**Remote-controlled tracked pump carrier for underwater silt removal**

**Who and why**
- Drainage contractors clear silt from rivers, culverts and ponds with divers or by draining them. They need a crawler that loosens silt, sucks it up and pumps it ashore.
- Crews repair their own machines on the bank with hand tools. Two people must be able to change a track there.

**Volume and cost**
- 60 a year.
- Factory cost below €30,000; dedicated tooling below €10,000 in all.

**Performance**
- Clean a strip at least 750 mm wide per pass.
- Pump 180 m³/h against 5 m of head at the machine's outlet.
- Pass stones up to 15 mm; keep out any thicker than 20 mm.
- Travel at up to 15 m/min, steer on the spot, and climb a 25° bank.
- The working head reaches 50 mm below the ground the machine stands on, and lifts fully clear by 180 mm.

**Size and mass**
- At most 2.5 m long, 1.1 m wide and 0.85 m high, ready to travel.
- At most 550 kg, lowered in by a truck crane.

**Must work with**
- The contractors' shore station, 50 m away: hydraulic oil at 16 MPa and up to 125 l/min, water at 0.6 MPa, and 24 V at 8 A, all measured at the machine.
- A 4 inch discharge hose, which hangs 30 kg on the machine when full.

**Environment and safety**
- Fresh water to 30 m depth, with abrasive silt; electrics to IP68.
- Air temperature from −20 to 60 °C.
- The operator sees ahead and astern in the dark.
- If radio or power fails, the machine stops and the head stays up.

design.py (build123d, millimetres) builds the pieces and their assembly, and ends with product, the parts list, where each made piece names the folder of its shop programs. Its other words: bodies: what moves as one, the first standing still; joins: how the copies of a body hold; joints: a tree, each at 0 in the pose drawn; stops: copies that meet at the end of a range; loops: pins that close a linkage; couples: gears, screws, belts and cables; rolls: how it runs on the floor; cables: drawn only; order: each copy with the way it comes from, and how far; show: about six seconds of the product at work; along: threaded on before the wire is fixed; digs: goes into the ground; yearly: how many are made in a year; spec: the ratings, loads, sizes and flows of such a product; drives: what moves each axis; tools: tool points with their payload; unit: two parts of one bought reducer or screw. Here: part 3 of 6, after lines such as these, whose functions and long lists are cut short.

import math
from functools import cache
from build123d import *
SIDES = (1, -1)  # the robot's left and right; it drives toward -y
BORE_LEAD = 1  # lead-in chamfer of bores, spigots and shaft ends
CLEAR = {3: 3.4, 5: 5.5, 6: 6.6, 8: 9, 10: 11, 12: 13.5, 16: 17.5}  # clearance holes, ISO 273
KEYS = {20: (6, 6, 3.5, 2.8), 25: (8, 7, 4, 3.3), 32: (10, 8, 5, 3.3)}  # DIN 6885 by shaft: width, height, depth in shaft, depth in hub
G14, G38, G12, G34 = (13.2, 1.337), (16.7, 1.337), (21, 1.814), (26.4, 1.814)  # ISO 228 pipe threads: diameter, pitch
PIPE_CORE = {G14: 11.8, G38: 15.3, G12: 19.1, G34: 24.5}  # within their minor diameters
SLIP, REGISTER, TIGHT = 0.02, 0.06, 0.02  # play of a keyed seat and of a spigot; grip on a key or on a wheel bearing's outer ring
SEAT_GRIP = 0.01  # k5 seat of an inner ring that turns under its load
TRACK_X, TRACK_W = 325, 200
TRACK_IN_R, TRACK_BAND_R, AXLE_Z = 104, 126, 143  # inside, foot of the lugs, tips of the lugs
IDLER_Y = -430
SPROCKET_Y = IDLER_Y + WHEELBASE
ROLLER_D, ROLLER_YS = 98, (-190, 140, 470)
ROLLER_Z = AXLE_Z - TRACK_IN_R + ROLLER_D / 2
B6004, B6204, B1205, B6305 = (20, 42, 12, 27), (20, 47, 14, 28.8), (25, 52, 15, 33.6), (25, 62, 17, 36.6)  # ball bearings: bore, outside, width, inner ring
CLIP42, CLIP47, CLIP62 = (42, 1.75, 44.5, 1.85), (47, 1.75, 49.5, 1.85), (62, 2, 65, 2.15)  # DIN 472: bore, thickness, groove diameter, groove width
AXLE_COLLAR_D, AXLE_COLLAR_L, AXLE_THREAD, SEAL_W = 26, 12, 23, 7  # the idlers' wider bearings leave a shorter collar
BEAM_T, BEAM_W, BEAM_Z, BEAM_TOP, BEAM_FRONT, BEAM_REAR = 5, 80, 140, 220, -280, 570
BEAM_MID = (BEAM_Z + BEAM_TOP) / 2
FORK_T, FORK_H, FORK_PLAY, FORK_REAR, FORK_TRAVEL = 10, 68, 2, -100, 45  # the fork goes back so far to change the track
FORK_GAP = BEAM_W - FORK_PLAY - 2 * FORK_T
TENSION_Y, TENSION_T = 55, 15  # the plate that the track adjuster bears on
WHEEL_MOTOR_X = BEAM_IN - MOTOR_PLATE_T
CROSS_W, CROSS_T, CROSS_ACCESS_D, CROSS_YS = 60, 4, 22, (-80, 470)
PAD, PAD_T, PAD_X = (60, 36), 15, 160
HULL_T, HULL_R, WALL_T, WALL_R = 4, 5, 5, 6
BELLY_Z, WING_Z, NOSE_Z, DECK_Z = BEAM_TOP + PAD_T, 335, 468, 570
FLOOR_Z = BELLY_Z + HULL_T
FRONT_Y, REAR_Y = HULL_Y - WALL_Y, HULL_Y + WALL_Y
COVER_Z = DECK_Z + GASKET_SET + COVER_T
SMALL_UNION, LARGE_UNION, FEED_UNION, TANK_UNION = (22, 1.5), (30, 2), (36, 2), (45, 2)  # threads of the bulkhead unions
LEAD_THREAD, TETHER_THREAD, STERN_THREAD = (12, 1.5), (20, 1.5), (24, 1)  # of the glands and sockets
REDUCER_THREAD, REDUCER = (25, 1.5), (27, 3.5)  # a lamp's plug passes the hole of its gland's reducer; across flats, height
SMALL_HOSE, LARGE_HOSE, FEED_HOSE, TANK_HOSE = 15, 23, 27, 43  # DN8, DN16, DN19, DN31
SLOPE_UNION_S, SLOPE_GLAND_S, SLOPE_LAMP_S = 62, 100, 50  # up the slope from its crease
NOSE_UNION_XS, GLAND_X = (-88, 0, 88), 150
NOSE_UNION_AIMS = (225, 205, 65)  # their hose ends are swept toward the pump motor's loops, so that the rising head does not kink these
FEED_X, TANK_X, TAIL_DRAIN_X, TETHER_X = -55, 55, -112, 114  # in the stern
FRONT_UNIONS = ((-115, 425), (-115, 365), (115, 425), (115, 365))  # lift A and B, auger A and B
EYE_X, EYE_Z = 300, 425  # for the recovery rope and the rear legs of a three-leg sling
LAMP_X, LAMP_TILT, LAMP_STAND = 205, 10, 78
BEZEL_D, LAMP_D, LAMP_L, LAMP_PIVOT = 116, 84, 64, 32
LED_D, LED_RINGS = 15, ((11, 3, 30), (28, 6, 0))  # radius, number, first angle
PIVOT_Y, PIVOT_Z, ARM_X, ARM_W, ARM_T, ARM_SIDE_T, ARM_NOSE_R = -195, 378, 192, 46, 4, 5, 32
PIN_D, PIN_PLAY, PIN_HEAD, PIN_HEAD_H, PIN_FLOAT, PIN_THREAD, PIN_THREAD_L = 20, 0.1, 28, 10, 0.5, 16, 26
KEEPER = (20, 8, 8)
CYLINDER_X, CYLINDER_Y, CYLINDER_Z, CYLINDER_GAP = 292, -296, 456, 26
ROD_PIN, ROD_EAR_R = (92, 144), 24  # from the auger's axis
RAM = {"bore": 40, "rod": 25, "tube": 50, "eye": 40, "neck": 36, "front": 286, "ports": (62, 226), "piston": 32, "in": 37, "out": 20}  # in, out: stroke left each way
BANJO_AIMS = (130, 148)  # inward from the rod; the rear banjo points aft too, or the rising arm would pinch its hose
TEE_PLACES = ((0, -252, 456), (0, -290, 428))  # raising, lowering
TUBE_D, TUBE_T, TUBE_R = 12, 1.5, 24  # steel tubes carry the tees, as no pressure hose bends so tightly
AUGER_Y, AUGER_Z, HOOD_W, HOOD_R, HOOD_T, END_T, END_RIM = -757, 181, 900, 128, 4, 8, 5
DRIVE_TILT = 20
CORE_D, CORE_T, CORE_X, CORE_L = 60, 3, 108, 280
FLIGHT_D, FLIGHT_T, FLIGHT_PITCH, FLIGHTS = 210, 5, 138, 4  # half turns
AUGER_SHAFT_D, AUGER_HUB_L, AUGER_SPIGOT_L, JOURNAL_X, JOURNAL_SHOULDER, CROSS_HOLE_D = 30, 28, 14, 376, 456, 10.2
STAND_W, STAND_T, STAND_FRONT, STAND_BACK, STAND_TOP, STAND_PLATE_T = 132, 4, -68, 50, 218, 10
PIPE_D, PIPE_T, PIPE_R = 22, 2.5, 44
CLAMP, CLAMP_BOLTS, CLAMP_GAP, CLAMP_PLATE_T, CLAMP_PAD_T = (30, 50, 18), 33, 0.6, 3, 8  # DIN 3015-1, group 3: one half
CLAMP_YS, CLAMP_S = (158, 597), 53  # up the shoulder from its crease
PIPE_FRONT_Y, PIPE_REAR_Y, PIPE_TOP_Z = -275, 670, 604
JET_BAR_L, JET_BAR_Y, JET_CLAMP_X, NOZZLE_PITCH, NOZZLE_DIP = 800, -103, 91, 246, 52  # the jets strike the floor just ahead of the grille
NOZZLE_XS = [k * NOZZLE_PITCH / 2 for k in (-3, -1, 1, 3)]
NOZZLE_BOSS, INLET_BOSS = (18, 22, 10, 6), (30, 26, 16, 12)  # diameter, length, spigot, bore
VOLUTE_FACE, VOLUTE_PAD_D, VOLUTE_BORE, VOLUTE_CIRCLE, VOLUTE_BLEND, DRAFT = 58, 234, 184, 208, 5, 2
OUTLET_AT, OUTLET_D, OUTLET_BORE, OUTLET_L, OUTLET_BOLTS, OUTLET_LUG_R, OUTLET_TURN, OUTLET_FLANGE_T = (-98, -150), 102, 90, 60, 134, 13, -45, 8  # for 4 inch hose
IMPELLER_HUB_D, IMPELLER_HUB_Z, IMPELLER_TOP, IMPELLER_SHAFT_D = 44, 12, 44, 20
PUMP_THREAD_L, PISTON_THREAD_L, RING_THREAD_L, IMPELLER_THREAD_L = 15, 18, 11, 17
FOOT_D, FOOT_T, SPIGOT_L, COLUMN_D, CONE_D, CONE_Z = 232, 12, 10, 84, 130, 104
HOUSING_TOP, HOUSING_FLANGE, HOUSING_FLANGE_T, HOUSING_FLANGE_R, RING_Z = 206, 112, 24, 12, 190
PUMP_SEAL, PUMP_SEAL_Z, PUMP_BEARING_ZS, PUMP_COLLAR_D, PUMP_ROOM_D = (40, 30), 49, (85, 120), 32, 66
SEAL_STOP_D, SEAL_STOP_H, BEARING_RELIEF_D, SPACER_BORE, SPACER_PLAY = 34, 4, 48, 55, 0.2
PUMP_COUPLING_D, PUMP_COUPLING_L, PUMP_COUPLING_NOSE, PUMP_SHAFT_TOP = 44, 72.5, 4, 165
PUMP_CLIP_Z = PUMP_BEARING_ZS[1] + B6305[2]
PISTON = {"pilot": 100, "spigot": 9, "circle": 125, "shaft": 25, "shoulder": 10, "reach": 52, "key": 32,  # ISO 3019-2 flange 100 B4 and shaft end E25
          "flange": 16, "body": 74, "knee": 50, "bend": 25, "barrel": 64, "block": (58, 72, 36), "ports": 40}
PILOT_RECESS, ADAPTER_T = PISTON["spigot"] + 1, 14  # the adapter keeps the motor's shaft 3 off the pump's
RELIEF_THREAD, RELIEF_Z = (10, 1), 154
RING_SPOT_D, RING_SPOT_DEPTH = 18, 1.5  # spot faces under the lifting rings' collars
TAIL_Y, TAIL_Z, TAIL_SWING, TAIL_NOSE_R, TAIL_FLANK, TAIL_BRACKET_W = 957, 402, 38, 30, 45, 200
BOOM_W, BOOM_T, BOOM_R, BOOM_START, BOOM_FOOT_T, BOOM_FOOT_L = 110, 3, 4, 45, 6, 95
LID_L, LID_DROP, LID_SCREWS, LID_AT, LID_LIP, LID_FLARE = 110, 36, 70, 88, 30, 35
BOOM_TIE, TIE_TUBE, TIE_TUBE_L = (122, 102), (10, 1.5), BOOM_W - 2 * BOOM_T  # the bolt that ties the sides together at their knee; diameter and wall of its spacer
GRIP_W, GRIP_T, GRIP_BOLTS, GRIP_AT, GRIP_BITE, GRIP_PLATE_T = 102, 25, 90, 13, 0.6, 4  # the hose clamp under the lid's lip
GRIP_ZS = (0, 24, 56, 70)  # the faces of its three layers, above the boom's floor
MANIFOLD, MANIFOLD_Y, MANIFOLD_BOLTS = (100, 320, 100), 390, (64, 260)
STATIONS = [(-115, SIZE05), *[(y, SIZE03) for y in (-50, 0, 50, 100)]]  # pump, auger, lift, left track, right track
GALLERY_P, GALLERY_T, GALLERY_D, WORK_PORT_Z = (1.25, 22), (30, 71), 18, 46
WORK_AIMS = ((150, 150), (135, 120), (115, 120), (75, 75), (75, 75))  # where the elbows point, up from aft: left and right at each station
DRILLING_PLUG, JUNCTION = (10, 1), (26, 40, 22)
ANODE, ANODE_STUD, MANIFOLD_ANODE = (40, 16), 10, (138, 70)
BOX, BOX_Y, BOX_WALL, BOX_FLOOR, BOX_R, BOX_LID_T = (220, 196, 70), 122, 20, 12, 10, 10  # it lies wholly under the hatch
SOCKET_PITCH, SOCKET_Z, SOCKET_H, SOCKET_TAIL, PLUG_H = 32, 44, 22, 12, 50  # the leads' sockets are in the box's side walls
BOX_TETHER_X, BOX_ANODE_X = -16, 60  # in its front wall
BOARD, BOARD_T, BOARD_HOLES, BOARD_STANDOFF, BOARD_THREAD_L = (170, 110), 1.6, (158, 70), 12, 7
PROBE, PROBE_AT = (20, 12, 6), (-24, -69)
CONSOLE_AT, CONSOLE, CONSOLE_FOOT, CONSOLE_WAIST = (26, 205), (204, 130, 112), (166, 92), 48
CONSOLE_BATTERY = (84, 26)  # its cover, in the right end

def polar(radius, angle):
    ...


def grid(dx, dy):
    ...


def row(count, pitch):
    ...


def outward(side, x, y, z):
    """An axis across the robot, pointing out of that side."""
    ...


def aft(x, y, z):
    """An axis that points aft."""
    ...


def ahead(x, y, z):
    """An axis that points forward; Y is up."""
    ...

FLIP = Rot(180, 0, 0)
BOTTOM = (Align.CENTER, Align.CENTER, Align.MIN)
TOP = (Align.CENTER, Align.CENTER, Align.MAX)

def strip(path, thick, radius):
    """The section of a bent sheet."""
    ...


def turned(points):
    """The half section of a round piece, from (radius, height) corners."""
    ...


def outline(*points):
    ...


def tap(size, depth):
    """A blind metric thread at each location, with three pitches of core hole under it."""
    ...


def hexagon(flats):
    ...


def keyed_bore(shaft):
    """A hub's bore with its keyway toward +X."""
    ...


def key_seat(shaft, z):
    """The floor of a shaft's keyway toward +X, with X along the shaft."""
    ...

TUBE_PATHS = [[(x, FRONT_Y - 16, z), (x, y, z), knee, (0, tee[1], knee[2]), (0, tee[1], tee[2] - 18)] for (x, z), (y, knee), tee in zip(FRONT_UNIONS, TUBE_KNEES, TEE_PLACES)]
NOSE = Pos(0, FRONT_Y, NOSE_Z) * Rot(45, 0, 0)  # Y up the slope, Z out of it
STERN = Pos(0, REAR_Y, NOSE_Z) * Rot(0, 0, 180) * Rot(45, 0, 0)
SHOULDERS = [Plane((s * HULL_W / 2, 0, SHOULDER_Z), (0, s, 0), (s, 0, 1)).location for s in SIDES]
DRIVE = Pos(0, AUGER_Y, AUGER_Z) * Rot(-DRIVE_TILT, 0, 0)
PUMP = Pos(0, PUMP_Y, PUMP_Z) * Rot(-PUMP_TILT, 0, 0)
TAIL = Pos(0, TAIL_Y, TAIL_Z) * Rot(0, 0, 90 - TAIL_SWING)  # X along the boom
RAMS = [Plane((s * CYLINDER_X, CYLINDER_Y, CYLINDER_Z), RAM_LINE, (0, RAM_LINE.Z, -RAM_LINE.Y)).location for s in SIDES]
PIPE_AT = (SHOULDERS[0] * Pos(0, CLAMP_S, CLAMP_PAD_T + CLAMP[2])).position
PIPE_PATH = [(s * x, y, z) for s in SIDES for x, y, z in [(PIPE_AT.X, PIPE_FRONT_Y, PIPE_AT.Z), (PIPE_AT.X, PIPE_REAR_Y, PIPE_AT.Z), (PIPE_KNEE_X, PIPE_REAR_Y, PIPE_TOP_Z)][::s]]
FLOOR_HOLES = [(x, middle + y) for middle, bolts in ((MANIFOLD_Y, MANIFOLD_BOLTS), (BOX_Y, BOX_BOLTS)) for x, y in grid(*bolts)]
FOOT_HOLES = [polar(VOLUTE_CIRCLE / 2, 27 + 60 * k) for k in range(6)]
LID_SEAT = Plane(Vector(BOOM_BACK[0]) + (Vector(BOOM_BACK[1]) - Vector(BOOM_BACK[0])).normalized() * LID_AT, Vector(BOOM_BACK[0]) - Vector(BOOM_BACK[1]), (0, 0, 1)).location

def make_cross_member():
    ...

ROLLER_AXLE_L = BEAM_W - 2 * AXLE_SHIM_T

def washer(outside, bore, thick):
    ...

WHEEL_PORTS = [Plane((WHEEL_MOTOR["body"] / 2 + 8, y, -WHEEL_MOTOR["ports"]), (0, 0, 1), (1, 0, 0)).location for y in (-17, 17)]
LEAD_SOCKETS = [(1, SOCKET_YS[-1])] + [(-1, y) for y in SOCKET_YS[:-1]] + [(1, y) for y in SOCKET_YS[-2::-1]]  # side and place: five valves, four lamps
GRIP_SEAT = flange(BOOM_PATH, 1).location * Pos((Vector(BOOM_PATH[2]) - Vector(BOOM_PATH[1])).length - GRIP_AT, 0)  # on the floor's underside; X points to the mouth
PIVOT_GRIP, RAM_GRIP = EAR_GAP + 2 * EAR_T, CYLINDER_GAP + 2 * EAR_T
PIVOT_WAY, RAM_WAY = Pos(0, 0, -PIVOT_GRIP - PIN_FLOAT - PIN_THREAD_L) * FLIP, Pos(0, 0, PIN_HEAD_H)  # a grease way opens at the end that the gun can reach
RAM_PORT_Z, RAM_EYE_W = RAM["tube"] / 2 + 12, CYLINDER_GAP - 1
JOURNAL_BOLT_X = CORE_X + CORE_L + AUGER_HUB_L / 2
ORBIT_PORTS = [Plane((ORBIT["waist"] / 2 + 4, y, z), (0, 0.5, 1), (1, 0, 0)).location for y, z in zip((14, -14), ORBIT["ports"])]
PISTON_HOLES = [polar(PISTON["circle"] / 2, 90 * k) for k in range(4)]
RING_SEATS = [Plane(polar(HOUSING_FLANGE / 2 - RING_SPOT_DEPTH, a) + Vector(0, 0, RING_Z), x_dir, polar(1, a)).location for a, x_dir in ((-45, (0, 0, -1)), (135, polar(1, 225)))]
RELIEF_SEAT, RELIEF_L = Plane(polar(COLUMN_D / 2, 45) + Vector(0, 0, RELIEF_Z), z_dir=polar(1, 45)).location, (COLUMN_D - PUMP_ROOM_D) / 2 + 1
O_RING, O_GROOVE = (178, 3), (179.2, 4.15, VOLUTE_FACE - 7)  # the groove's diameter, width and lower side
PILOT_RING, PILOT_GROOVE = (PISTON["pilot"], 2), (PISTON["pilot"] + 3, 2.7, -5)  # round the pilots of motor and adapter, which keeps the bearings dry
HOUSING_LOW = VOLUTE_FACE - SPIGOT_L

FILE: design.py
def pilot_recess(face):
    """Upward to a face that takes the motor's flange: the recess for its pilot, with the O-ring's groove."""
    pilot, (ring, wide, low) = PISTON["pilot"] / 2, PILOT_GROOVE
    return [(r, face + z) for r, z in ((PUMP_ROOM_D / 2, -PILOT_RECESS), (pilot, -PILOT_RECESS), (pilot, low), (ring / 2, low), (ring / 2, low + wide), (pilot, low + wide), (pilot, -1), (pilot + 1, 0))]


def housing_bore():
    """Upward: seal and its stop, shoulder, bearings, circlip, room for the coupling, the pilot's recess."""
    s, b, (_, _, groove, wide), top, stop = PUMP_SEAL[0] / 2, B6305[1] / 2, CLIP62, PUMP_CLIP_Z, PUMP_SEAL_Z + PUMP_SEAL[1]
    return [(s + 1, HOUSING_LOW), (s, HOUSING_LOW + 1), (s, stop), (SEAL_STOP_D / 2, stop), (SEAL_STOP_D / 2, stop + SEAL_STOP_H), (BEARING_RELIEF_D / 2, stop + SEAL_STOP_H),
            (BEARING_RELIEF_D / 2, PUMP_BEARING_ZS[0]), (b, PUMP_BEARING_ZS[0]), (b, top), (groove / 2, top), (groove / 2, top + wide), (b, top + wide), (b, top + 6), (PUMP_ROOM_D / 2, top + 11),
            *pilot_recess(HOUSING_TOP)]


def make_motor_adapter():
    """A distance flange, ISO 3019-2 on both sides; the motor's screws pass through it."""
    pilot, room, end = (PISTON["pilot"] - REGISTER) / 2, PUMP_ROOM_D / 2, -PISTON["spigot"]
    with BuildPart() as adapter:
        with BuildSketch():
            RectangleRounded(HOUSING_FLANGE, HOUSING_FLANGE, HOUSING_FLANGE_R, rotation=45)
        extrude(amount=ADAPTER_T)
        revolve(turned([(0, end), (pilot - BORE_LEAD, end), (pilot, end + BORE_LEAD), (pilot, 0), (0, 0)]), Axis.Z)
        revolve(turned([(0, end), (room, end), *pilot_recess(ADAPTER_T), (0, ADAPTER_T)]), Axis.Z, mode=Mode.SUBTRACT)
        with Locations(*PISTON_HOLES):
            Hole(CLEAR[10] / 2)
    return adapter.part


HOUSING_BACK, HOUSING_SEAT = VOLUTE_FACE + FOOT_T, (85, 7)  # the screws' seat ends at this radius, in a slope so high


def housing_body():
    """Spigot, foot, cone, column and square flange."""
    foot, spigot, (groove, wide, low), (seat, rise) = FOOT_D / 2, (VOLUTE_BORE - REGISTER) / 2, O_GROOVE, HOUSING_SEAT
    under = HOUSING_TOP - HOUSING_FLANGE_T
    with BuildPart() as body:
        with BuildSketch(Plane.XY.offset(under - 8)):
            RectangleRounded(HOUSING_FLANGE, HOUSING_FLANGE, HOUSING_FLANGE_R, rotation=45)
        extrude(amount=HOUSING_FLANGE_T + 8)
        revolve(turned([(0, under - 12), (HOUSING_FLANGE, under + 6), (HOUSING_FLANGE, under - 12)]), Axis.Z, mode=Mode.SUBTRACT)
        section = turned([(0, HOUSING_LOW), (spigot - 1, HOUSING_LOW), (spigot, HOUSING_LOW + 1.5), (spigot, low), (groove / 2, low), (groove / 2, low + wide), (spigot, low + wide), (spigot, VOLUTE_FACE),
                        (foot, VOLUTE_FACE), (foot, HOUSING_BACK), (seat, HOUSING_BACK), (seat - rise, HOUSING_BACK + rise), (CONE_D / 2 - 12, HOUSING_BACK + 12), (COLUMN_D / 2, CONE_Z),
                        (COLUMN_D / 2, under - 14), (COLUMN_D / 2 + 8, under - 1), (0, under - 1)])
        revolve(section.face().fillet_2d(12, section.vertices().filter_by(lambda v: HOUSING_BACK + rise < v.Z < under - 5)), Axis.Z)
    return body.part


def make_bearing_housing():
    with BuildPart() as housing:
        add(housing_body())
        revolve(turned([(0, HOUSING_LOW), *housing_bore(), (0, HOUSING_TOP)]), Axis.Z, mode=Mode.SUBTRACT)
        with Locations(*[(p.X, p.Y, HOUSING_BACK) for p in FOOT_HOLES]):
            Hole(CLEAR[8] / 2, FOOT_T)
        with Locations(*[(p.X, p.Y, HOUSING_TOP) for p in PISTON_HOLES]):
            tap(10, PISTON_THREAD_L)
        with Locations(*RING_SEATS):
            Cylinder(RING_SPOT_D / 2, 2 * RING_SPOT_DEPTH, align=BOTTOM, mode=Mode.SUBTRACT)
            tap(6, RING_THREAD_L)
        with Locations(RELIEF_SEAT):
            Hole(RELIEF_THREAD[0] / 2, RELIEF_L)  # M10 x 1
    return housing.part


PUMP_KEYS = [(IMPELLER_SHAFT_D, 28, (IMPELLER_HUB_Z + IMPELLER_TOP + 1) / 2), (PISTON["shaft"], 25, (PUMP_CLIP_Z + PUMP_SHAFT_TOP) / 2)]  # shaft, length, middle
PUMP_SHAFT_LOW = IMPELLER_HUB_Z + 1


def make_pump_shaft():
    with BuildPart() as shaft:
        e, t, b, c, (low, high) = (IMPELLER_SHAFT_D - SLIP) / 2, (PISTON["shaft"] - SLIP) / 2, (B6305[0] + SEAT_GRIP) / 2, PUMP_COLLAR_D / 2, PUMP_BEARING_ZS
        revolve(turned([(0, PUMP_SHAFT_LOW), (e - 1, PUMP_SHAFT_LOW), (e, PUMP_SHAFT_LOW + 1), (e, IMPELLER_TOP), (b - 0.5, IMPELLER_TOP), (b, IMPELLER_TOP + 1.5), (b, low + B6305[2]), (c, low + B6305[2]), (c, high), (b, high),
                        (b, PUMP_CLIP_Z), (t, PUMP_CLIP_Z), (t, PUMP_SHAFT_TOP - 1), (t - 1, PUMP_SHAFT_TOP), (0, PUMP_SHAFT_TOP)]), Axis.Z)
        for d, length, z in PUMP_KEYS:
            with BuildSketch(key_seat(d, z)):
                SlotOverall(length, KEYS[d][0] - TIGHT)
            extrude(amount=d, mode=Mode.SUBTRACT)
        with Locations(Pos(0, 0, PUMP_SHAFT_LOW) * FLIP):
            tap(8, IMPELLER_THREAD_L)
    return shaft.part


SPACER_Z = PUMP_BEARING_ZS[0] + B6305[2]


def make_bearing_spacer():
    """Between the outer rings, as long as the shaft's collar, so that the pair slides in and out of the housing as one."""
    return washer(B6305[1] - SPACER_PLAY, SPACER_BORE, PUMP_BEARING_ZS[1] - SPACER_Z)


def make_pump_coupling():
    """Its ends are coned, so that it rests on the upper bearing's inner ring only."""
    with BuildPart() as sleeve:
        Cylinder(PUMP_COUPLING_D / 2, PUMP_COUPLING_L, align=BOTTOM)
        chamfer(sleeve.edges().filter_by(GeomType.CIRCLE), PUMP_COUPLING_NOSE)
        Hole(PISTON["shaft"] / 2)
        chamfer(sleeve.edges().filter_by(GeomType.CIRCLE).group_by(SortBy.RADIUS)[0], 0.5)
        extrude(keyed_bore(PISTON["shaft"]), PUMP_COUPLING_L, mode=Mode.SUBTRACT)
    return sleeve.part


PISTON_KNEE = Pos(0, 0, PISTON["knee"]) * Rot(0, 0, 45) * Rot(0, PISTON["bend"], 0)
PISTON_PORTS = [PISTON_KNEE * Pos(0, s * PISTON["ports"] / 2, PISTON["barrel"] + PISTON["block"][2]) * Rot(0, 0, turn) for s, turn in ((1, -45), (-1, 135))]
PISTON_DRAIN = PISTON_KNEE * Plane((-PISTON["body"] / 2 - 3, 0, 20), (0, 0, 1), (-1, 0, 0)).location
PISTON_KEY_Z = -(PISTON["shoulder"] + PISTON["reach"]) / 2


def make_pump_motor():
    """Bought: bent-axis piston motor; its flange's face is z = 0."""
    m = PISTON
    with BuildPart() as case:
        r, pilot = m["body"] / 2, (m["pilot"] - REGISTER) / 2
        with BuildSketch():
            RectangleRounded(HOUSING_FLANGE - 2, HOUSING_FLANGE - 2, HOUSING_FLANGE_R - 1, rotation=45)
        extrude(amount=m["flange"])
        chamfer(case.edges().group_by(Axis.Z)[-1], 2)
        revolve(turned([(0, -m["spigot"]), (pilot - 0.5, -m["spigot"]), (pilot, 0.5 - m["spigot"]), (pilot, 0), (r + 4, 0), (r + 4, m["flange"]), (r, m["flange"] + 6), (r, m["knee"]), (0, m["knee"])]), Axis.Z)
        with Locations((0, 0, m["knee"])):
            Sphere(r + 0.5)
        with Locations(PISTON_KNEE):
            Cylinder(r - 1, m["barrel"], align=BOTTOM)
            with Locations((-r / 2 - 1.5, 0, m["barrel"] / 2 + 2)):
                Box(r + 3, 40, m["barrel"] - 6)
        with BuildSketch(PISTON_KNEE * Pos(0, 0, m["barrel"])):
            RectangleRounded(m["block"][0] + 16, m["block"][1], 10)
        extrude(amount=m["block"][2])
        with Locations(*[PISTON_KNEE * Pos(x, y, m["barrel"] + 14) for x, y in grid(m["block"][0], m["block"][1] - 16)]):
            Cylinder(11, m["block"][2], align=BOTTOM, mode=Mode.SUBTRACT)  # the port block's four screws, in open pockets
            add(cap_screw(8, 6))
        with Locations(PISTON_KNEE * Pos(0, 0, m["barrel"])):
            Cylinder(r + 1.5, 8, align=TOP)  # the collar at the port block's joint
        with Locations(PISTON_KNEE * ahead(0, -m["block"][1] / 2, m["barrel"] + m["block"][2] / 2)):
            Cylinder(15, 3, align=BOTTOM)  # the plug of the side port
            with Locations((0, 0, 3)):
                Hole(6, 5)
        with Locations(*[(p.X, p.Y, m["flange"]) for p in PISTON_HOLES]):
            Hole(CLEAR[10] / 2, m["flange"])
        with Locations((0, 0, -m["spigot"])):
            Cylinder(15.05, m["spigot"] + m["knee"], align=BOTTOM, mode=Mode.SUBTRACT)
        with Locations((0, 0, 25)):
            Cylinder(22.05, 30.2, mode=Mode.SUBTRACT)
        with Locations(*PISTON_PORTS):
            Hole(G12[0] / 2, 14)
        with Locations(PISTON_DRAIN):
            Hole(G38[0] / 2, 13)
    return case.part

def make_pump_motor_shaft():
    with BuildPart() as shaft:
        d, tip, shoulder = PISTON["shaft"], -PISTON["reach"], -PISTON["shoulder"]
        revolve(turned([(0, tip), (d / 2 - 1, tip), (d / 2, tip + 1), (d / 2, shoulder), (15, shoulder), (15, 10), (22, 10), (22, 40), (15, 40), (15, 48), (0, 48)]), Axis.Z)
        with BuildSketch(key_seat(d, PISTON_KEY_Z)):
            SlotOverall(PISTON["key"], KEYS[d][0] - TIGHT)
        extrude(amount=d, mode=Mode.SUBTRACT)
    return shaft.part


def make_pump_seal():
    """Bought: cartridge of two silicon carbide face seals in oil; this is its fixed case."""
    with BuildPart() as case:
        r, h = PUMP_SEAL[0] / 2 + 0.05, PUMP_SEAL[1]  # its rubber jacket grips the bore
        revolve(turned([(13.5, 0), (r, 0), (r, h), (13.5, h), (13.5, h - 5), (r - 2, h - 5), (r - 2, 5), (13.5, 5)]), Axis.Z)
    return case.part


def make_relief_plug():
    """Bought: it opens outward only, so that oil which passes the motor's shaft seal cannot build up pressure over the bearings."""
    with BuildPart() as plug:
        add(chamfered_hexagon(11, 6))
        Cylinder(4, 10, align=BOTTOM)
        revolve(shank(RELIEF_THREAD[0], 8), Axis.Z)
    return plug.part


def make_pump_seal_rotor():
    with BuildPart() as rotor:
        with Locations((0, 0, 5.05)):
            add(washer(34, B6305[0] - 0.1, PUMP_SEAL[1] - 10.1))  # its bellows grips the shaft
    return rotor.part


def make_lifting_ring():
    with BuildPart() as ring:
        Cylinder(3, 9, align=TOP)
        Cylinder(8, 16, align=BOTTOM)
        with Locations((36, 0, 10)):
            Torus(34, 3)
    return ring.part


# ---- Pipes and tubes ----

def bent_tube(path, d, wall, radius):
    with BuildPart() as tube:
        with BuildLine() as run:
            FilletPolyline(*path, radius=radius)
        with BuildSketch(Plane(run.line @ 0, z_dir=run.line % 0)):
            Circle(d / 2)
            Circle(d / 2 - wall, mode=Mode.SUBTRACT)
        sweep()
    return tube.part


def lift_tube(k):
    """From its union in the front wall to its tee, about the tee's middle."""
    return bent_tube([Vector(p) - Vector(TEE_PLACES[k]) for p in TUBE_PATHS[k]], TUBE_D, TUBE_T, TUBE_R)


def make_raising_tube():
    return lift_tube(0)


def make_lowering_tube():
    return lift_tube(1)


def make_water_pipe():
    with BuildPart() as pipe:
        add(bent_tube([Vector(p) - Vector(0, PIPE_REAR_Y, PIPE_TOP_Z) for p in PIPE_PATH], PIPE_D, PIPE_T, PIPE_R))
        with Locations(aft(0, 0, 0)):
            Cylinder(INLET_BOSS[2] / 2, PIPE_D, align=BOTTOM, mode=Mode.SUBTRACT)
    return pipe.part


def make_jet_bar():
    with BuildPart() as bar:
        with BuildSketch(Plane.YZ):
            Circle(PIPE_D / 2)
            Circle(PIPE_D / 2 - PIPE_T, mode=Mode.SUBTRACT)
        extrude(amount=JET_BAR_L / 2, both=True)
        with Locations(*[(x, 0, 0) for x in NOZZLE_XS]):
            Cylinder(NOZZLE_BOSS[2] / 2, PIPE_D, align=BOTTOM, mode=Mode.SUBTRACT)
    return bar.part


BOSS_THREAD_L, BOSS_CORE_L = 14, 20


def pipe_boss(size, thread):
    """A socket that is welded into a pipe's side; its shoulder is z = 0."""
    (d, length, spigot, bore), t = size, thread[0] / 2
    with BuildPart() as socket:
        revolve(turned([(bore / 2, -4), (spigot / 2 - 0.1, -4), (spigot / 2 - 0.1, 0), (d / 2, 0), (d / 2, length - 0.5), (d / 2 - 0.5, length), (t, length), (t, length - BOSS_THREAD_L),
                        (PIPE_CORE[thread] / 2, length - BOSS_THREAD_L), (PIPE_CORE[thread] / 2, length - BOSS_CORE_L), (bore / 2, length - BOSS_CORE_L)]), Axis.Z)
    return socket.part


def make_nozzle_boss():
    return pipe_boss(NOZZLE_BOSS, G14)


def make_inlet_boss():
    return pipe_boss(INLET_BOSS, G12)


def make_nozzle():
    with BuildPart() as nozzle:
        revolve(turned([(0, -10), (G14[0] / 2, -10), (G14[0] / 2, 0), (6, 0), (6, 18), (3.5, 27), (0, 27)]), Axis.Z)
        with BuildSketch(Plane.XY):
            add(hexagon(15))
        extrude(amount=14)
        Hole(1.5)
    return nozzle.part


def make_clamp_half():
    """Half of a DIN 3015 pipe clamp; the pipe lies along X at z = 0, and the halves stay apart, so the screws squeeze it."""
    with BuildPart() as half:
        with Locations((0, 0, CLAMP[2])):
            Box(*CLAMP[:2], CLAMP[2] - CLAMP_GAP / 2, align=TOP)
        fillet(half.edges().filter_by(Axis.Z), 4)
        Cylinder(PIPE_D / 2, CLAMP[0], rotation=(0, 90, 0), mode=Mode.SUBTRACT)
        with Locations(*[(x, y) for x in row(4, 6) for y in row(2, CLAMP[1])]):
            Box(3, 4, 5, mode=Mode.SUBTRACT)  # the notches between its ribs
        with Locations(*[(0, y) for y in row(2, CLAMP_BOLTS)]):
            Hole(3.5)
    return half.part


def make_clamp_plate():
    with BuildPart() as plate:
        with BuildSketch():
            RectangleRounded(*CLAMP[:2], 4)
        extrude(amount=CLAMP_PLATE_T)
        with Locations(*[(0, y) for y in row(2, CLAMP_BOLTS)]):
            Hole(3.5)
    return plate.part


# ---- Bought fittings: each seats on z = 0 ----

END_L, ELBOW_R, ELBOW_Z, LONG_ELBOW_Z, ELBOW_L, UNION_IN, FERRULE_L, SINK = 68, 24, 54, 86, 64, 62, 36, 12
FEED_ELBOW = (40, 45)  # height and angle of its bend


def ferrule(hose):
    """The crimped sleeve of a hose end, from z = 0 up; the hose sinks into its mouth."""
    with BuildPart() as sleeve:
        Cylinder(hose / 2 + 2.5, FERRULE_L, align=BOTTOM)
        chamfer(sleeve.edges().filter_by(GeomType.CIRCLE), 1.5)
        with Locations((0, 0, FERRULE_L)):
            Hole(hose / 2, SINK)
    return sleeve.part


def swivel(hose, flats):
    """An adaptor's hexagon, and the swivel nut on it."""
    with BuildPart() as nuts:
        extrude(hexagon(flats), 8)
        Cylinder(flats / 2 - 3, 12, align=BOTTOM)
        with BuildSketch(Plane.XY.offset(12)):
            add(hexagon(hose + 6), rotation=20)
        extrude(amount=16)
    return nuts.part


def hose_end(hose, thread=None, elbow=0, angle=90):
    """A hose end, straight or swept through angle at the height elbow: screwed into a port, or without a thread bitten onto a 22 mm pipe (DIN 2353)."""
    sleeve = Pos(0, 0, elbow) * Rot(0, angle, 0) * Pos(0, 0, ELBOW_L - FERRULE_L) if elbow else Pos(0, 0, END_L - FERRULE_L)
    with BuildPart() as end:
        add(swivel(hose, round(thread[0]) + 5 if thread else 30))
        if thread:
            Cylinder(thread[0] / 2, 12, align=TOP)
        else:
            extrude(hexagon(32), -16)
            Cylinder(PIPE_D / 2, 16, align=TOP, mode=Mode.SUBTRACT)
        with BuildLine():
            if elbow:
                FilletPolyline((0, 0, 26), (0, 0, elbow), (sleeve * Pos(0, 0, 1)).position, radius=ELBOW_R)
            else:
                Line((0, 0, 26), (sleeve * Pos(0, 0, 1)).position)
        with BuildSketch(Plane.XY.offset(26)):
            Circle(hose / 3 + 1)
        sweep()
        with Locations(sleeve):
            add(ferrule(hose))
        with Locations((0, 0, 24 if elbow else END_L)):
            Cylinder(hose / 4, END_L + 20, align=TOP, mode=Mode.SUBTRACT)
    return end.part


def union(outer_end, hose, thread):
    """A bulkhead union: its outer end, and a hose end behind the wall."""
    with BuildPart() as fitting:
        add(outer_end)
        Cylinder(thread[0] / 2, 20, align=TOP)
        Cylinder(hose / 3 + 1, UNION_IN - FERRULE_L + 1, align=TOP)
        with Locations(Pos(0, 0, FERRULE_L - UNION_IN) * FLIP):
            add(ferrule(hose))
        Hole(hose / 4, UNION_IN)
    return fitting.part


def hose_union(hose, thread):
    return union(hose_end(hose, thread), hose, thread)


def make_swept_union():
    return union(hose_end(LARGE_HOSE, LARGE_UNION, *FEED_ELBOW), LARGE_HOSE, LARGE_UNION)


def make_elbow_union():
    return union(hose_end(LARGE_HOSE, LARGE_UNION, ELBOW_Z), LARGE_HOSE, LARGE_UNION)


def make_tank_union():
    """The short hose from the manifold opens here into the wide one that runs ashore."""
    return union(hose_end(TANK_HOSE, TANK_UNION), FEED_HOSE, TANK_UNION)


def make_tube_union():
    with BuildPart() as end:
        add(swivel(TUBE_D + 4, SMALL_UNION[0] + 5))
        with Locations((0, 0, 28)):
            CounterBoreHole(SMALL_HOSE / 4, TUBE_D / 2, SINK)
    return union(end.part, SMALL_HOSE, SMALL_UNION)


BANJO_H, BANJO_L = 20, 72


def make_banjo():
    with BuildPart() as banjo:
        Cylinder(15, BANJO_H, align=BOTTOM)
        fillet(banjo.edges().filter_by(GeomType.CIRCLE), 3)
        with Locations(outward(1, 0, 0, BANJO_H / 2)):
            Cylinder(6, BANJO_L - FERRULE_L + 1, align=BOTTOM)
            with Locations((0, 0, BANJO_L - FERRULE_L)):
                add(ferrule(SMALL_HOSE))
        Hole(G14[0] / 2 + 0.1)
    return banjo.part


def make_banjo_bolt():
    with BuildPart() as bolt:
        extrude(hexagon(21), 8)
        chamfer(bolt.edges().group_by(Axis.Z)[-1], 1.5)
        Cylinder(G14[0] / 2, BANJO_H + 11, align=TOP)
    return bolt.part


TEE_L, TEE_KNEE, TEE_LEG, TEE_SWEEP = 72, 40, 46, 45


def tee_sleeves(angle):
    """Where a tee's two ferrules start. Its hose ends are straight, or swept up to carry the hoses over the arms; Y points down and Z aft."""
    back = (TEE_LEG if angle else TEE_L - TEE_KNEE) - FERRULE_L
    return [Pos(s * TEE_KNEE, 0) * Rot(-90, 0, 0) * Rot(0, s * (90 + angle), 0) * Pos(0, 0, back) for s in SIDES]


def hose_tee(angle=0):
    """Two hose ends, and a cutting ring for the tube."""
    with BuildPart() as tee:
        Box(24, 22, 22)
        for way in ((1, 0, 0), (-1, 0, 0), (0, 1, 0)):
            with BuildSketch(Plane(Vector(way) * 14, z_dir=way)):
                add(hexagon(20))
            extrude(amount=16)
            with Locations(Plane((0, 0, 0), z_dir=way)):
                Cylinder(6, TEE_KNEE if way[0] else 15, align=BOTTOM)
        with Locations(*tee_sleeves(angle)):
            add(ferrule(SMALL_HOSE))
            Cylinder(6, TEE_LEG - FERRULE_L, align=TOP)
        with Locations(*[(s * TEE_KNEE, 0) for s in SIDES]):
            Sphere(6.5)
        with Locations(aft(0, 30, 0)):
            Hole(TUBE_D / 2, SINK)
    return tee.part


DRAIN_OUT, DRAIN_UP, DRAIN_TIP, DRAIN_AIM = 30, 190, 62, 35  # its hose end is turned so far about the valve
DRAIN_END = Pos(DRAIN_UP, 0, DRAIN_OUT) * Rot(DRAIN_AIM, 0, 0) * aft(0, DRAIN_TIP - SINK, 0)


def make_drain_valve():
    """The motor's case drain: a swept elbow, a hexagonal check valve and a hose end; X runs up along the motor."""
    with BuildPart() as valve:
        Cylinder(G38[0] / 2, 12, align=TOP)
        extrude(hexagon(22), 9)
        with BuildLine():
            FilletPolyline((0, 0, 8), (0, 0, DRAIN_OUT), (DRAIN_UP, 0, DRAIN_OUT), (DRAIN_END * Pos(0, 0, SINK - FERRULE_L + 1)).position, radius=18)
        with BuildSketch(Plane.XY.offset(8)):
            Circle(7)
        sweep()
        for start, length, flats in ((22, 18, 24), (44, 10, 22), (58, 88, 30), (150, 20, 26)):
            with BuildSketch(Plane((start, 0, DRAIN_OUT), (0, 1, 0), (1, 0, 0))):
                add(hexagon(flats))
            extrude(amount=length)
        with Locations(DRAIN_END * Pos(0, 0, SINK - FERRULE_L)):
            add(ferrule(LARGE_HOSE))
    return valve.part


def valve_body(size, height):
    with BuildPart() as body:
        Box(*size["body"][:2], height, align=BOTTOM)
        with Locations(*size["bolts"]):
            Hole(CLEAR[size["screw"]] / 2)
    return body.part


def solenoid_valve(size):
    """Its coils and their junction are potted, with one moulded lead: no contact stands in the water."""
    (length, _, height), (coil_d, coil_l) = size["body"], size["coil"]
    with BuildPart() as valve:
        add(valve_body(size, height))
        with Locations(*[outward(s, length / 2, 0, height / 2 + 1) for s in SIDES]):
            Cylinder(10, coil_l + 16, align=BOTTOM)
            with Locations((0, 0, 4)):
                Cylinder(coil_d / 2, coil_l, align=BOTTOM)
        with Locations((0, 0, height)):
            Box(*JUNCTION, align=BOTTOM)
    return valve.part


def sandwich_valve(size):
    with BuildPart() as valve:
        add(valve_body(size, size["sandwich"]))
        with BuildSketch(Plane.YZ):
            with Locations((0, size["sandwich"] / 2)):
                add(hexagon(22))
        extrude(amount=size["body"][0] / 2 + 17, both=True)
    return valve.part


def make_port_plug():
    with BuildPart() as plug:
        Cylinder(G34[0] / 2, 12, align=TOP)
        Cylinder(16, 4, align=BOTTOM)
        with BuildSketch(Plane.XY.offset(4)):
            add(hexagon(12))
        extrude(amount=-8, mode=Mode.SUBTRACT)
    return plug.part


def make_drilling_plug():
    with BuildPart() as plug:
        revolve(shank(DRILLING_PLUG[0], 8), Axis.Z)
        extrude(hexagon(5), -4, mode=Mode.SUBTRACT)
    return plug.part


def gland(thread, flats, height, cable):
    with BuildPart() as body:
        d, dome = thread[0], 0.56 * flats
        Cylinder(d / 2, 8, align=TOP)
        extrude(hexagon(flats), 3.5)
        revolve(turned([(0, 3.5), (d / 2, 3.5), (d / 2, 5.5), (dome, 5.5), (dome, height - 6), (d / 2, height), (0, height)]), Axis.Z)
        Hole(cable / 2)
    return body.part


def make_gland_reducer():
    """It stays on the lamp's lead with its gland."""
    with BuildPart() as reducer:
        add(chamfered_hexagon(*REDUCER))
        revolve(shank(REDUCER_THREAD[0], 7), Axis.Z)
        Hole(LEAD_THREAD[0] / 2)
    return reducer.part


def socket_key(barrel, play=0):
    """The D-shaped nose that lets a plug go in one way only."""
    with BuildSketch(Plane.XY.offset(SOCKET_H)) as nose:
        Circle(barrel / 2 - 3 - play)
        with Locations((barrel / 2 - 5 - play, 0)):
            Rectangle(barrel, barrel, align=(Align.MIN, Align.CENTER), mode=Mode.SUBTRACT)
    return nose.sketch


def socket(thread):
    """A wet-mate bulkhead socket: an O-ring seals under its hexagon, and its leads are potted in; they get their plugs for the board once it is screwed home."""
    barrel = thread[0] + 4
    with BuildPart() as body:
        revolve(shank(thread[0], SOCKET_TAIL), Axis.Z)
        extrude(hexagon(barrel + 3), 6)
        Cylinder(barrel / 2, SOCKET_H, align=BOTTOM)
        extrude(socket_key(barrel), -8, mode=Mode.SUBTRACT)
    return body.part


def make_stern_socket():
    """It goes in from behind the wall and has its nut outside, so the link that is potted into it stays in the hull."""
    barrel = STERN_THREAD[0]
    with BuildPart() as body:
        with Locations((0, 0, -WALL_T)):
            Cylinder(barrel / 2, WALL_T + SOCKET_H, align=BOTTOM)
            Cylinder(TETHER_THREAD[0] / 2, SOCKET_TAIL, align=TOP)
        with BuildSketch(Plane.XY.offset(-WALL_T)):
            add(hexagon(barrel + 6))
        extrude(amount=-6)
        extrude(socket_key(barrel), -8, mode=Mode.SUBTRACT)
    return body.part


def socket_plug(thread):
    barrel = thread[0] + 4
    with BuildPart() as body:
        r = barrel / 2
        revolve(turned([(r, 9), (r + 2.5, 9), (r + 3, 9.5), (r + 3, SOCKET_H + 8), (r, SOCKET_H + 10), (r - 2.5, PLUG_H), (0, PLUG_H), (0, SOCKET_H), (r, SOCKET_H)]), Axis.Z)
        extrude(socket_key(barrel, 0.1), -7)
    return body.part


GREASE_NIPPLE_D = 6  # thread, major diameter
GREASE_NIPPLE_DEEP = 5.5  # length of the thread
GREASE_NIPPLE_AF = 7  # hexagon, across flats
GREASE_NIPPLE_BODY = 3  # height of the hexagon
GREASE_NIPPLE_ANGLE = 0  # the head's lean from the thread's axis
GREASE_NIPPLE_Z = 3  # height at which the head's axis leaves the thread's
GREASE_NIPPLE_OUT = 0  # along the head's axis to its foot
GREASE_NIPPLE_HEAD = 6.5  # diameter of the head's bead, which the coupler grips


def make_grease_nipple_nipple(thread=GREASE_NIPPLE_D, flats=GREASE_NIPPLE_AF):
    lean = math.radians(GREASE_NIPPLE_ANGLE)
    along = (math.sin(lean), 0, math.cos(lean))
    with BuildPart() as nipple:
        Cylinder(thread / 2, GREASE_NIPPLE_DEEP, align=(Align.CENTER, Align.CENTER, Align.MAX))
        chamfer(nipple.edges().group_by(Axis.Z)[0], 0.6)
        with BuildSketch():
            RegularPolygon(flats / 2, 6, major_radius=False, rotation=30)  # a flat faces +x
        extrude(amount=GREASE_NIPPLE_BODY)
        with BuildSketch(Plane(origin=(0, 0, GREASE_NIPPLE_Z), x_dir=(along[2], 0, -along[0]), z_dir=(0, -1, 0))):  # half the head
            f = GREASE_NIPPLE_OUT
            Polygon((0, 0), (3, 0), (3, f), (2.45, f + 1.4), (2.45, f + 2.8), (GREASE_NIPPLE_HEAD / 2, f + 3.8), (GREASE_NIPPLE_HEAD / 2, f + 4.9), (1.6, f + 7.5), (0, f + 7.5), align=None)
        revolve(axis=Axis((0, 0, GREASE_NIPPLE_Z), along))
        with Locations(Plane(origin=(0, 0, GREASE_NIPPLE_Z), x_dir=(along[2], 0, -along[0]), z_dir=along).offset(GREASE_NIPPLE_OUT + 7.5)):
            Cylinder(1, 1, mode=Mode.SUBTRACT)
            with Locations((0, 0, -0.9)):
                Sphere(0.9)  # the ball that closes it
        with Locations((0, 0, -GREASE_NIPPLE_DEEP)):
            Cylinder(1.25, GREASE_NIPPLE_DEEP + GREASE_NIPPLE_Z, align=(Align.CENTER, Align.CENTER, Align.MIN), mode=Mode.SUBTRACT)
    return nipple.part


def make_anode():
    with BuildPart() as anode:
        Cylinder(ANODE[0] / 2, ANODE[1], align=BOTTOM)
        chamfer(anode.edges().sort_by(Axis.Z)[-1], 4)
        revolve(shank(8, ANODE_STUD), Axis.Z)
    return anode.part


def make_eye_bolt():
    with BuildPart() as eye:
        Cylinder(6, 20.5, align=TOP)
        Cone(15, 12, 10, align=BOTTOM)
        with Locations(ahead(0, 0, 26)):
            Torus(21, 6)
    return eye.part


def make_leak_probe():
    with BuildPart() as probe:
        Box(*PROBE, align=BOTTOM)
        fillet(probe.edges().filter_by(Axis.Z), 2)
    return probe.part


LAMP_BODY = Pos(0, 0, LAMP_STAND) * Rot(45 - LAMP_TILT, 0, 0) * Pos(0, 0, LAMP_PIVOT)  # the lamp's face, from its foot
LEDS = [polar(r, first + 360 * k / count) for r, count, first in LED_RINGS for k in range(count)]


def make_lamp_housing():
    """Bought: submersible lamp; its face is z = 0."""
    with BuildPart() as lamp:
        b, r = BEZEL_D / 2, LAMP_D / 2
        revolve(turned([(0, -12), (r - 4, -12), (r - 4, -2), (r - 2, 0), (b - 2, 0), (b, -2), (b, -8), (r + 4, -9), (r, -16), (r, -42), (r - 8, -48), (r - 9, 3 - LAMP_L), (r - 12, -LAMP_L), (10, -LAMP_L),
                        (10, -LAMP_L - 8), (6, -LAMP_L - 10), (0, -LAMP_L - 10)]), Axis.Z)
        with PolarLocations(b - 8, 4):
            Cylinder(4, 2, align=BOTTOM)  # the bezel's screws
        with Locations((0, 0, -LAMP_PIVOT)):
            Cylinder(7, LAMP_D + 6, rotation=(0, 90, 0))
    return lamp.part


def make_lamp_mask():
    with BuildPart() as mask:
        with Locations((0, 0, -9)):
            Cylinder(LAMP_D / 2 - 4, 4, align=BOTTOM)
        with Locations(*LEDS):
            Hole(LED_D / 2)
    return mask.part


def make_lamp_lenses():
    with BuildPart() as lenses:
        with Locations((0, 0, -12)):
            Cylinder(LAMP_D / 2 - 4, 3, align=BOTTOM)
            with Locations(*LEDS):
                Cylinder(LED_D / 2, 9, align=BOTTOM)
        fillet(lenses.edges().group_by(Axis.Z)[-1], 1.8)
    return lenses.part


def make_lamp_bracket():
    with BuildPart() as bracket:
        half = LAMP_D / 2 + 3
        extrude(strip([(-half - 2.5, LAMP_STAND + 10), (-half - 2.5, 0), (half + 2.5, 0), (half + 2.5, LAMP_STAND + 10)], 2.5, 3).rotate(Axis.X, 90), 10, both=True)
        Cylinder(4, 18, align=TOP)
    return bracket.part


def make_console_case():
    """Bought: the operator's radio console, which lies on the deck."""
    w, d, h = CONSOLE
    with BuildPart() as case:
        for z, size in ((4, CONSOLE_FOOT), (CONSOLE_WAIST, (w - 8, d - 8)), (h - 36, (w - 6, d - 6)), (h - 33, (w - 1, d - 1)), (h, (w, d))):
            with BuildSketch(Plane.XY.offset(z)):
                RectangleRounded(*size, 12)
        loft(ruled=True)
        with Locations(*grid(CONSOLE_FOOT[0] - 30, CONSOLE_FOOT[1] - 16)):
            Box(7, 14, 5, align=BOTTOM)
        with Locations(*[(x, 0, CONSOLE_WAIST) for x in row(2, w - 32)]):
            Box(4, d + 3, h - CONSOLE_WAIST, align=BOTTOM)  # corner ribs
        with BuildSketch(outward(-1, w / 2 - 5, 0, h - 18)):
            RectangleRounded(*CONSOLE_BATTERY, 4)
        extrude(amount=7)
    return case.part


RAILS = ((-CONSOLE[1] / 2 - 6, 36), (CONSOLE[1] / 2 + 6, 46))


def make_console_panel():
    w, d, _ = CONSOLE
    with BuildPart() as panel:
        with BuildSketch():
            RectangleRounded(w - 8, d - 6, 10)
        extrude(amount=12)
        with Locations(*[(s * x, 3 - d / 2, 7) for s in SIDES for x in (36, 66)]):
            Box(25, 4, 5, mode=Mode.SUBTRACT)  # vents
        for y, z in RAILS:
            with Locations((0, y, z)):
                Cylinder(7, w - 8, rotation=(0, 90, 0))
            with Locations(*[(x, y * 0.86, z / 2 + 4) for x in row(2, w - 30)]):
                Box(8, 14, z - 4)
    return panel.part


def make_console_guard():
    (front, low), (back, high) = RAILS
    with BuildPart() as guard:
        with BuildSketch(Plane.YZ) as side:
            add(outline((front + 20, 0), (back - 20, 0), (back + 12, high - 8), (back + 6, high + 22), (front + 30, low + 36), (front - 14, low + 2)))
            fillet(side.vertices().filter_by(lambda v: v.Y > 0), 14)
            add(outline((front + 28, 16), (back - 26, 16), (back - 10, high + 6), (front + 34, low + 20), (front + 12, low)), mode=Mode.SUBTRACT)
        extrude(amount=11, both=True)
    return guard.part


def make_console_levers():
    with BuildPart() as levers:
        Box(160, 44, 3, align=BOTTOM)
        with Locations(*[(s * x, 0, 0) for s in SIDES for x in (26, 48, 70)]):
            Cone(10, 5, 18, align=BOTTOM)
            with Locations((0, 0, 16)):
                Box(17, 10, 28, align=BOTTOM)
        with Locations((0, -10, 0)):
            Cone(7, 2, 22, align=BOTTOM)  # the toggle switch
    return levers.part


def make_console_stop():
    with BuildPart() as button:
        revolve(turned([(0, 0), (8, 0), (8, 10), (14, 10), (14, 16), (10, 20), (0, 21)]), Axis.Z)
    return button.part


def make_console_strap():
    with BuildPart() as strap:
        with BuildSketch():
            SlotOverall(76, 70)
            SlotOverall(72, 66, mode=Mode.SUBTRACT)
        extrude(amount=CONSOLE_WAIST + 2)
    return strap.part


# ---- Standard parts ----

HEXAGONS = {6: (10, 4, 5.2), 8: (13, 5.3, 6.8), 10: (16, 6.4, 8.4), 12: (18, 7.5, 10.8), 16: (24, 10, 14.8)}  # across flats, head, nut
SOCKETS = {3: (5.5, 2.5), 5: (8.5, 4), 6: (10, 5), 8: (13, 6), 10: (16, 8), 12: (18, 10)}  # head, key


def shank(d, length):
    return turned([(0, 0), (d / 2, 0), (d / 2, 0.6 - length), (d / 2 - 0.6, -length), (0, -length)])


def chamfered_hexagon(flats, height):
    with BuildPart() as head:
        extrude(hexagon(flats), height)
        revolve(turned([(0, 0), (flats / 2, 0), (flats * 0.6, flats * 0.06), (flats * 0.6, height - flats * 0.06), (flats / 2, height), (0, height)]), Axis.Z, mode=Mode.INTERSECT)
    return head.part


@cache
def hex_bolt(d, length):
    with BuildPart() as bolt:
        add(chamfered_hexagon(*HEXAGONS[d][:2]))
        revolve(shank(d, length), Axis.Z)
    return bolt.part


@cache
def cap_screw(d, length):
    with BuildPart() as screw:
        Cylinder(SOCKETS[d][0] / 2, d, align=BOTTOM)
        chamfer(screw.edges().sort_by(Axis.Z)[-1], d / 12)
        revolve(shank(d, length), Axis.Z)
        with BuildSketch(Plane.XY.offset(d)):
            add(hexagon(SOCKETS[d][1]))
        extrude(amount=-0.55 * d, mode=Mode.SUBTRACT)
    return screw.part


@cache
def button_screw(length):
    with BuildPart() as screw:
        with BuildSketch(Plane.XZ):
            with BuildLine():
                Polyline((2.8, 4.4), (0, 4.4), (0, 0), (7, 0), (7, 0.7))
                RadiusArc((7, 0.7), (2.8, 4.4), -7.5)
            make_face()
        revolve(axis=Axis.Z)
        revolve(shank(8, length), Axis.Z)
        with BuildSketch(Plane.XY.offset(4.4)):
            add(hexagon(5))
        extrude(amount=-2.6, mode=Mode.SUBTRACT)
    return screw.part


@cache
def nut(d, lock=False, size=None):
    flats, height = size or (HEXAGONS[d][0], HEXAGONS[d][2])
    with BuildPart() as body:
        add(chamfered_hexagon(flats, height))
        if lock:
            with Locations((0, 0, height)):
                Cone(0.47 * flats, 0.4 * flats, 0.3 * d, align=BOTTOM)
        Hole(d / 2)
    return body.part


def dowel(d, length):
    with BuildPart() as peg:
        Cylinder(d / 2, length, align=BOTTOM)
        chamfer(peg.edges().filter_by(GeomType.CIRCLE), 0.5)
    return peg.part


def make_standoff():
    with BuildPart() as standoff:
        extrude(hexagon(5.5), BOARD_STANDOFF)
        Cylinder(1.5, 6, align=TOP)
        with Locations((0, 0, BOARD_STANDOFF)):
            Hole(1.5, 7)
    return standoff.part


def key(shaft, length):
    with BuildPart() as bar:
        with BuildSketch():
            SlotOverall(length, KEYS[shaft][0])
        extrude(amount=KEYS[shaft][1])
    return bar.part


def inner_ring(size):
    with BuildPart() as ring:
        add(washer(size[3], size[0], size[2]))
        chamfer(ring.edges().filter_by(GeomType.CIRCLE).group_by(SortBy.RADIUS)[0], 0.6)
    return ring.part


def outer_ring(size):
    _, d, w, inner = size
    with BuildPart() as ring:
        revolve(turned([(inner / 2 + 0.03, 0.3), (d / 2 - 3.5, 0.3), (d / 2 - 3.5, 0), (d / 2 - 0.6, 0), (d / 2, 0.6), (d / 2, w - 0.6), (d / 2 - 0.6, w), (d / 2 - 3.5, w), (d / 2 - 3.5, w - 0.3), (inner / 2 + 0.03, w - 0.3)]), Axis.Z)
    return ring.part


def circlip(size):
    bore, thick, groove, _ = size
    with BuildPart() as ring:
        with BuildSketch():
            Circle(groove / 2)
            with Locations((0, -0.8)):
                Circle(bore / 2 - 2.2, mode=Mode.SUBTRACT)
            Rectangle(10, groove, align=(Align.CENTER, Align.MAX), mode=Mode.SUBTRACT)
        extrude(amount=thick)
    return ring.part


def lip_seal(shaft, bore):
    """Pressure-proof shaft seal. Its back, z = 0, faces the bearing, so that the water closes its lip and grease can be purged under it."""
    r, o = shaft / 2, bore / 2
    with BuildPart() as seal:
        revolve(turned([(r + 0.5, 0), (o, 0), (o, SEAL_W), (o - 2, SEAL_W), (o - 2, 2.5), (r + 2.5, 2.5), (r + 2.5, 5.5), (r + 1.2, 5.5), (r, 4.2), (r + 0.8, 2), (r, 0.6)]), Axis.Z)
    return seal.part


def o_ring(bore, cord):
    with BuildPart() as ring:
        Torus((bore + cord) / 2, cord / 2)
    return ring.part


# ---- Where the copies stand ----

IDLERS = [outward(s, TRACK_X, IDLER_Y, AXLE_Z) for s in SIDES]
ROLLERS = [outward(s, TRACK_X, y, ROLLER_Z) for s in SIDES for y in ROLLER_YS]
WHEELS = IDLERS + ROLLERS
WHEEL_ENDS = [wheel * end for wheel in WHEELS for end in (Pos(), FLIP)]
AXLE_ENDS = [wheel * end * Pos(0, 0, reach) for wheel, reach in zip(WHEELS, [FORK_GAP / 2 + FORK_T] * 2 + [BEAM_W / 2 + BEAM_T] * 6) for end in (Pos(), FLIP)]
SPROCKETS = [outward(s, TRACK_X, SPROCKET_Y, AXLE_Z) for s in SIDES]
TRACK_MOTORS = [outward(s, WHEEL_MOTOR_X, SPROCKET_Y, AXLE_Z) for s in SIDES]
TRACK_CASES = [motor * Rot(0, 0, 90 * s) for s, motor in zip(SIDES, TRACK_MOTORS)]  # ports up: the hose ends stand through the hull's floor
TRACK_ENDS = [case * port for case in TRACK_CASES for port in WHEEL_PORTS]
AXLE_SHIMS = [wheel * end * Pos(0, 0, ROLLER_AXLE_L / 2) for wheel in ROLLERS for end in (Pos(), FLIP)]
ADJUSTERS = [Plane((s * TRACK_X, TENSION_Y, BEAM_MID), (s, 0, 0), (0, -1, 0)).location for s in SIDES]
HULL_FEET = [Pos(s * PAD_X, y, BEAM_TOP) for s in SIDES for y in CROSS_YS]
MANIFOLD_AT = Pos(0, MANIFOLD_Y, FLOOR_Z)
FLOOR_SCREWS = [Pos(x, y, BELLY_Z) * FLIP for x, y in FLOOR_HOLES]
VALVE_SEATS = [MANIFOLD_AT * Pos(0, y, MANIFOLD[2]) for y, _ in STATIONS]
VALVES = [seat * Pos(0, 0, size["sandwich"] * (k < 3)) for k, (seat, (_, size)) in enumerate(zip(VALVE_SEATS, STATIONS))]
VALVE_SCREWS = [[valve * Pos(x, y, size["body"][2]) for x, y in size["bolts"]] for valve, (_, size) in zip(VALVES, STATIONS)]
WORK_PORTS = [Plane((s * MANIFOLD[0] / 2, MANIFOLD_Y + y + size["ports"]["A"][1], FLOOR_Z + WORK_PORT_Z), Vector(0, 1, 0).rotate(Axis.X, aim), (s, 0, 0)).location
              for (y, size), aims in zip(STATIONS, WORK_AIMS) for s, aim in zip(SIDES, aims)]
FEED_PORTS = [MANIFOLD_AT * aft(x, MANIFOLD[1] / 2, z) * Rot(0, 0, turn) for (x, z), turn in ((GALLERY_P, -105), (GALLERY_T, -80))]
BOX_AT = Pos(0, BOX_Y, FLOOR_Z)
STANDOFFS = [BOX_AT * Pos(x, y, BOX_FLOOR) for x, y in grid(*BOARD_HOLES)]
BOX_TOP = BOX_AT * Pos(0, 0, BOX[2] + BOX_LID_T)
LEAD_PLUGS, BOX_TETHER = [BOX_AT * outward(s, BOX[0] / 2, y, SOCKET_Z) for s, y in LEAD_SOCKETS], BOX_AT * ahead(BOX_TETHER_X, -BOX[1] / 2, SOCKET_Z)
TETHER_PLUGS = [BOX_TETHER, STERN * Pos(-TETHER_X, SLOPE_UNION_S)]
ANODES = [BOX_AT * ahead(BOX_ANODE_X, -BOX[1] / 2, BOX[2] / 2), MANIFOLD_AT * outward(-1, MANIFOLD[0] / 2, *MANIFOLD_ANODE)]
NOSE_UNIONS = [NOSE * Pos(x, SLOPE_UNION_S) * Rot(0, 0, aim) for x, aim in zip(NOSE_UNION_XS, NOSE_UNION_AIMS)]
SWEPT_UNION, DRAIN_UNION, ELBOW_UNION = NOSE_UNIONS
STERN_FEED, STERN_TANK, STERN_DRAIN = [STERN * Pos(-x, SLOPE_UNION_S) for x in (FEED_X, TANK_X, TAIL_DRAIN_X)]
TUBE_UNIONS = [ahead(x, FRONT_Y, z) for x, z in FRONT_UNIONS[:2]]
SMALL_UNIONS = [ahead(x, FRONT_Y, z) for x, z in FRONT_UNIONS[2:]]
REDUCERS = [end * Pos(s * GLAND_X, SLOPE_GLAND_S) for end in (NOSE, STERN) for s in SIDES]
GLANDS = [reducer * Pos(0, 0, REDUCER[1]) for reducer in REDUCERS]
LAMPS = [end * Pos(s * LAMP_X, SLOPE_LAMP_S) for end in (NOSE, STERN) for s in SIDES]
EYES = [aft(s * EYE_X, REAR_Y, EYE_Z) * Rot(0, 0, 90) for s in SIDES]
BEHIND_WALL = Pos(0, 0, -WALL_T) * FLIP
HULL_PADS = [shoulder * Pos(s * y, CLAMP_S) for s, shoulder in zip(SIDES, SHOULDERS) for y in CLAMP_YS]
CLAMPS = [pad * Pos(0, 0, CLAMP_PAD_T + CLAMP[2]) for pad in HULL_PADS] + [DRIVE * Pos(s * JET_CLAMP_X, JET_BAR_Y, STAND_TOP + CLAMP[2]) for s in SIDES]
CLAMP_SCREWS = [clamp * Pos(0, y, CLAMP[2] + CLAMP_PLATE_T) for clamp in CLAMPS for y in row(2, CLAMP_BOLTS)]
JET_BAR = DRIVE * Pos(0, JET_BAR_Y, STAND_TOP + CLAMP[2]) * Rot(90 + DRIVE_TILT + NOZZLE_DIP, 0, 0)
NOZZLE_SEATS = [JET_BAR * Pos(x, 0, PIPE_D / 2) for x in NOZZLE_XS]
JET_ELBOWS = [Plane((JET_BAR * Pos(s * JET_BAR_L / 2, 0)).position, (0, 1, 0.45), (s, 0, 0)).location for s in SIDES]
PIPE_ENDS = [ahead(s * PIPE_AT.X, PIPE_FRONT_Y, PIPE_AT.Z) for s in SIDES]
INLET = aft(0, PIPE_REAR_Y + PIPE_D / 2, PIPE_TOP_Z)
BOSSES = [outward(s, ARM_X, PIVOT_Y, PIVOT_Z) for s in SIDES] + [TAIL]
PIVOT_PINS = [outward(s, ARM_X - PIVOT_GRIP / 2, PIVOT_Y, PIVOT_Z) * FLIP for s in SIDES] + [Pos(0, TAIL_Y, TAIL_Z + PIVOT_GRIP / 2)]
RAM_PINS = [outward(s, CYLINDER_X + RAM_GRIP / 2, y, z) for y, z in ((CYLINDER_Y, CYLINDER_Z), (AUGER_Y + ROD_PIN[0], AUGER_Z + ROD_PIN[1])) for s in SIDES]
PIN_ENDS = [place * Pos(0, 0, -grip - PIN_FLOAT) * FLIP for places, grip in ((PIVOT_PINS, PIVOT_GRIP), (RAM_PINS, RAM_GRIP)) for place in places]
PIN_NIPPLES = [place * mouth for places, mouth in ((PIVOT_PINS, PIVOT_WAY), (RAM_PINS, RAM_WAY)) for place in places]
KEEPERS = [place * Pos(0, -way * ((PIN_HEAD + KEEPER[1]) / 2 + 0.5)) for place, way in zip(PIVOT_PINS + RAM_PINS, (-1, 1, 1) + 2 * SIDES)]

BANJOS = [ram * Pos(x, 0, RAM_PORT_Z) * Rot(0, 0, -s * turn) for s, ram in zip(SIDES, RAMS) for x, turn in zip(RAM["ports"], BANJO_AIMS)]
TEES = [Pos(at) * Rot(-90, 0, 0) for at in TEE_PLACES]
AUGER_SIDES = [Plane((0, AUGER_Y, AUGER_Z), (0, 0, 1), (s, 0, 0)).location for s in SIDES]
CAPS = [side * Pos(0, 0, HOOD_W / 2) * Rot(0, 0, -90 * s) for s, side in zip(SIDES, AUGER_SIDES)]
JOURNALS = [side * Pos(0, 0, JOURNAL_SHOULDER) for side in AUGER_SIDES]
CROSS_BOLTS = [side * outward(1, CORE_D / 2, 0, z) for side in AUGER_SIDES for z in (CORE_X - AUGER_HUB_L / 2, JOURNAL_BOLT_X)]
FLIGHT_START = CORE_X + (CORE_L - FLIGHTS * FLIGHT_PITCH / 2) / 2 + FLIGHT_PITCH / 4
FLIGHT_SEATS = [Pos(0, 0, FLIGHT_START + k * FLIGHT_PITCH / 2) * Rot(0, 0, 180 * k) for k in range(FLIGHTS)]
AUGER_MOTOR = DRIVE * Pos(0, 0, STAND_TOP)
AUGER_ELBOWS = [AUGER_MOTOR * port for port in ORBIT_PORTS]
OUTLET = PUMP * Pos(*OUTLET_AT, VOLUTE_FACE) * Rot(0, 0, OUTLET_TURN)
ADAPTER = PUMP * Pos(0, 0, HOUSING_TOP)
PUMP_MOTOR = ADAPTER * Pos(0, 0, ADAPTER_T)
PUMP_ELBOWS = [PUMP_MOTOR * port for port in PISTON_PORTS]
BOOM = TAIL * Rot(90, 0, 0)  # X along the boom, Y up
LID_BOLTS = [BOOM * LID_SEAT * Pos(u, -LID_DROP / 2 - 4) * end for end in (Pos(), FLIP) for u in row(2, LID_SCREWS)]
TIE_HEAD, TIE_NUT = [BOOM * Pos(BOOM_TIE) * end * Pos(0, 0, BOOM_W / 2) for end in (Pos(), FLIP)]
GRIP = BOOM * GRIP_SEAT * Plane((0, 0, BOOM_T), (0, -1, 0), (-1, 0, 0)).location  # X across the boom, Y up from its floor, Z toward the pivot
GRIP_SCREWS = [GRIP * aft(x, GRIP_ZS[-1], 0) for x in row(2, GRIP_BOLTS)]
CONSOLE_BASE = Pos(*CONSOLE_AT, COVER_Z)
CONSOLE_TOP = CONSOLE_BASE * Pos(0, 0, CONSOLE[2])


def up(height):
    return Pos(0, 0, height)


def each(part, places, then=Pos()):
    return [place * then * part for place in places]


if __name__ == "__main__":
    assembly = Compound(children=[
        *each(make_cross_member(), [Pos(0, y, BEAM_MID) for y in CROSS_YS]),  # Cross member
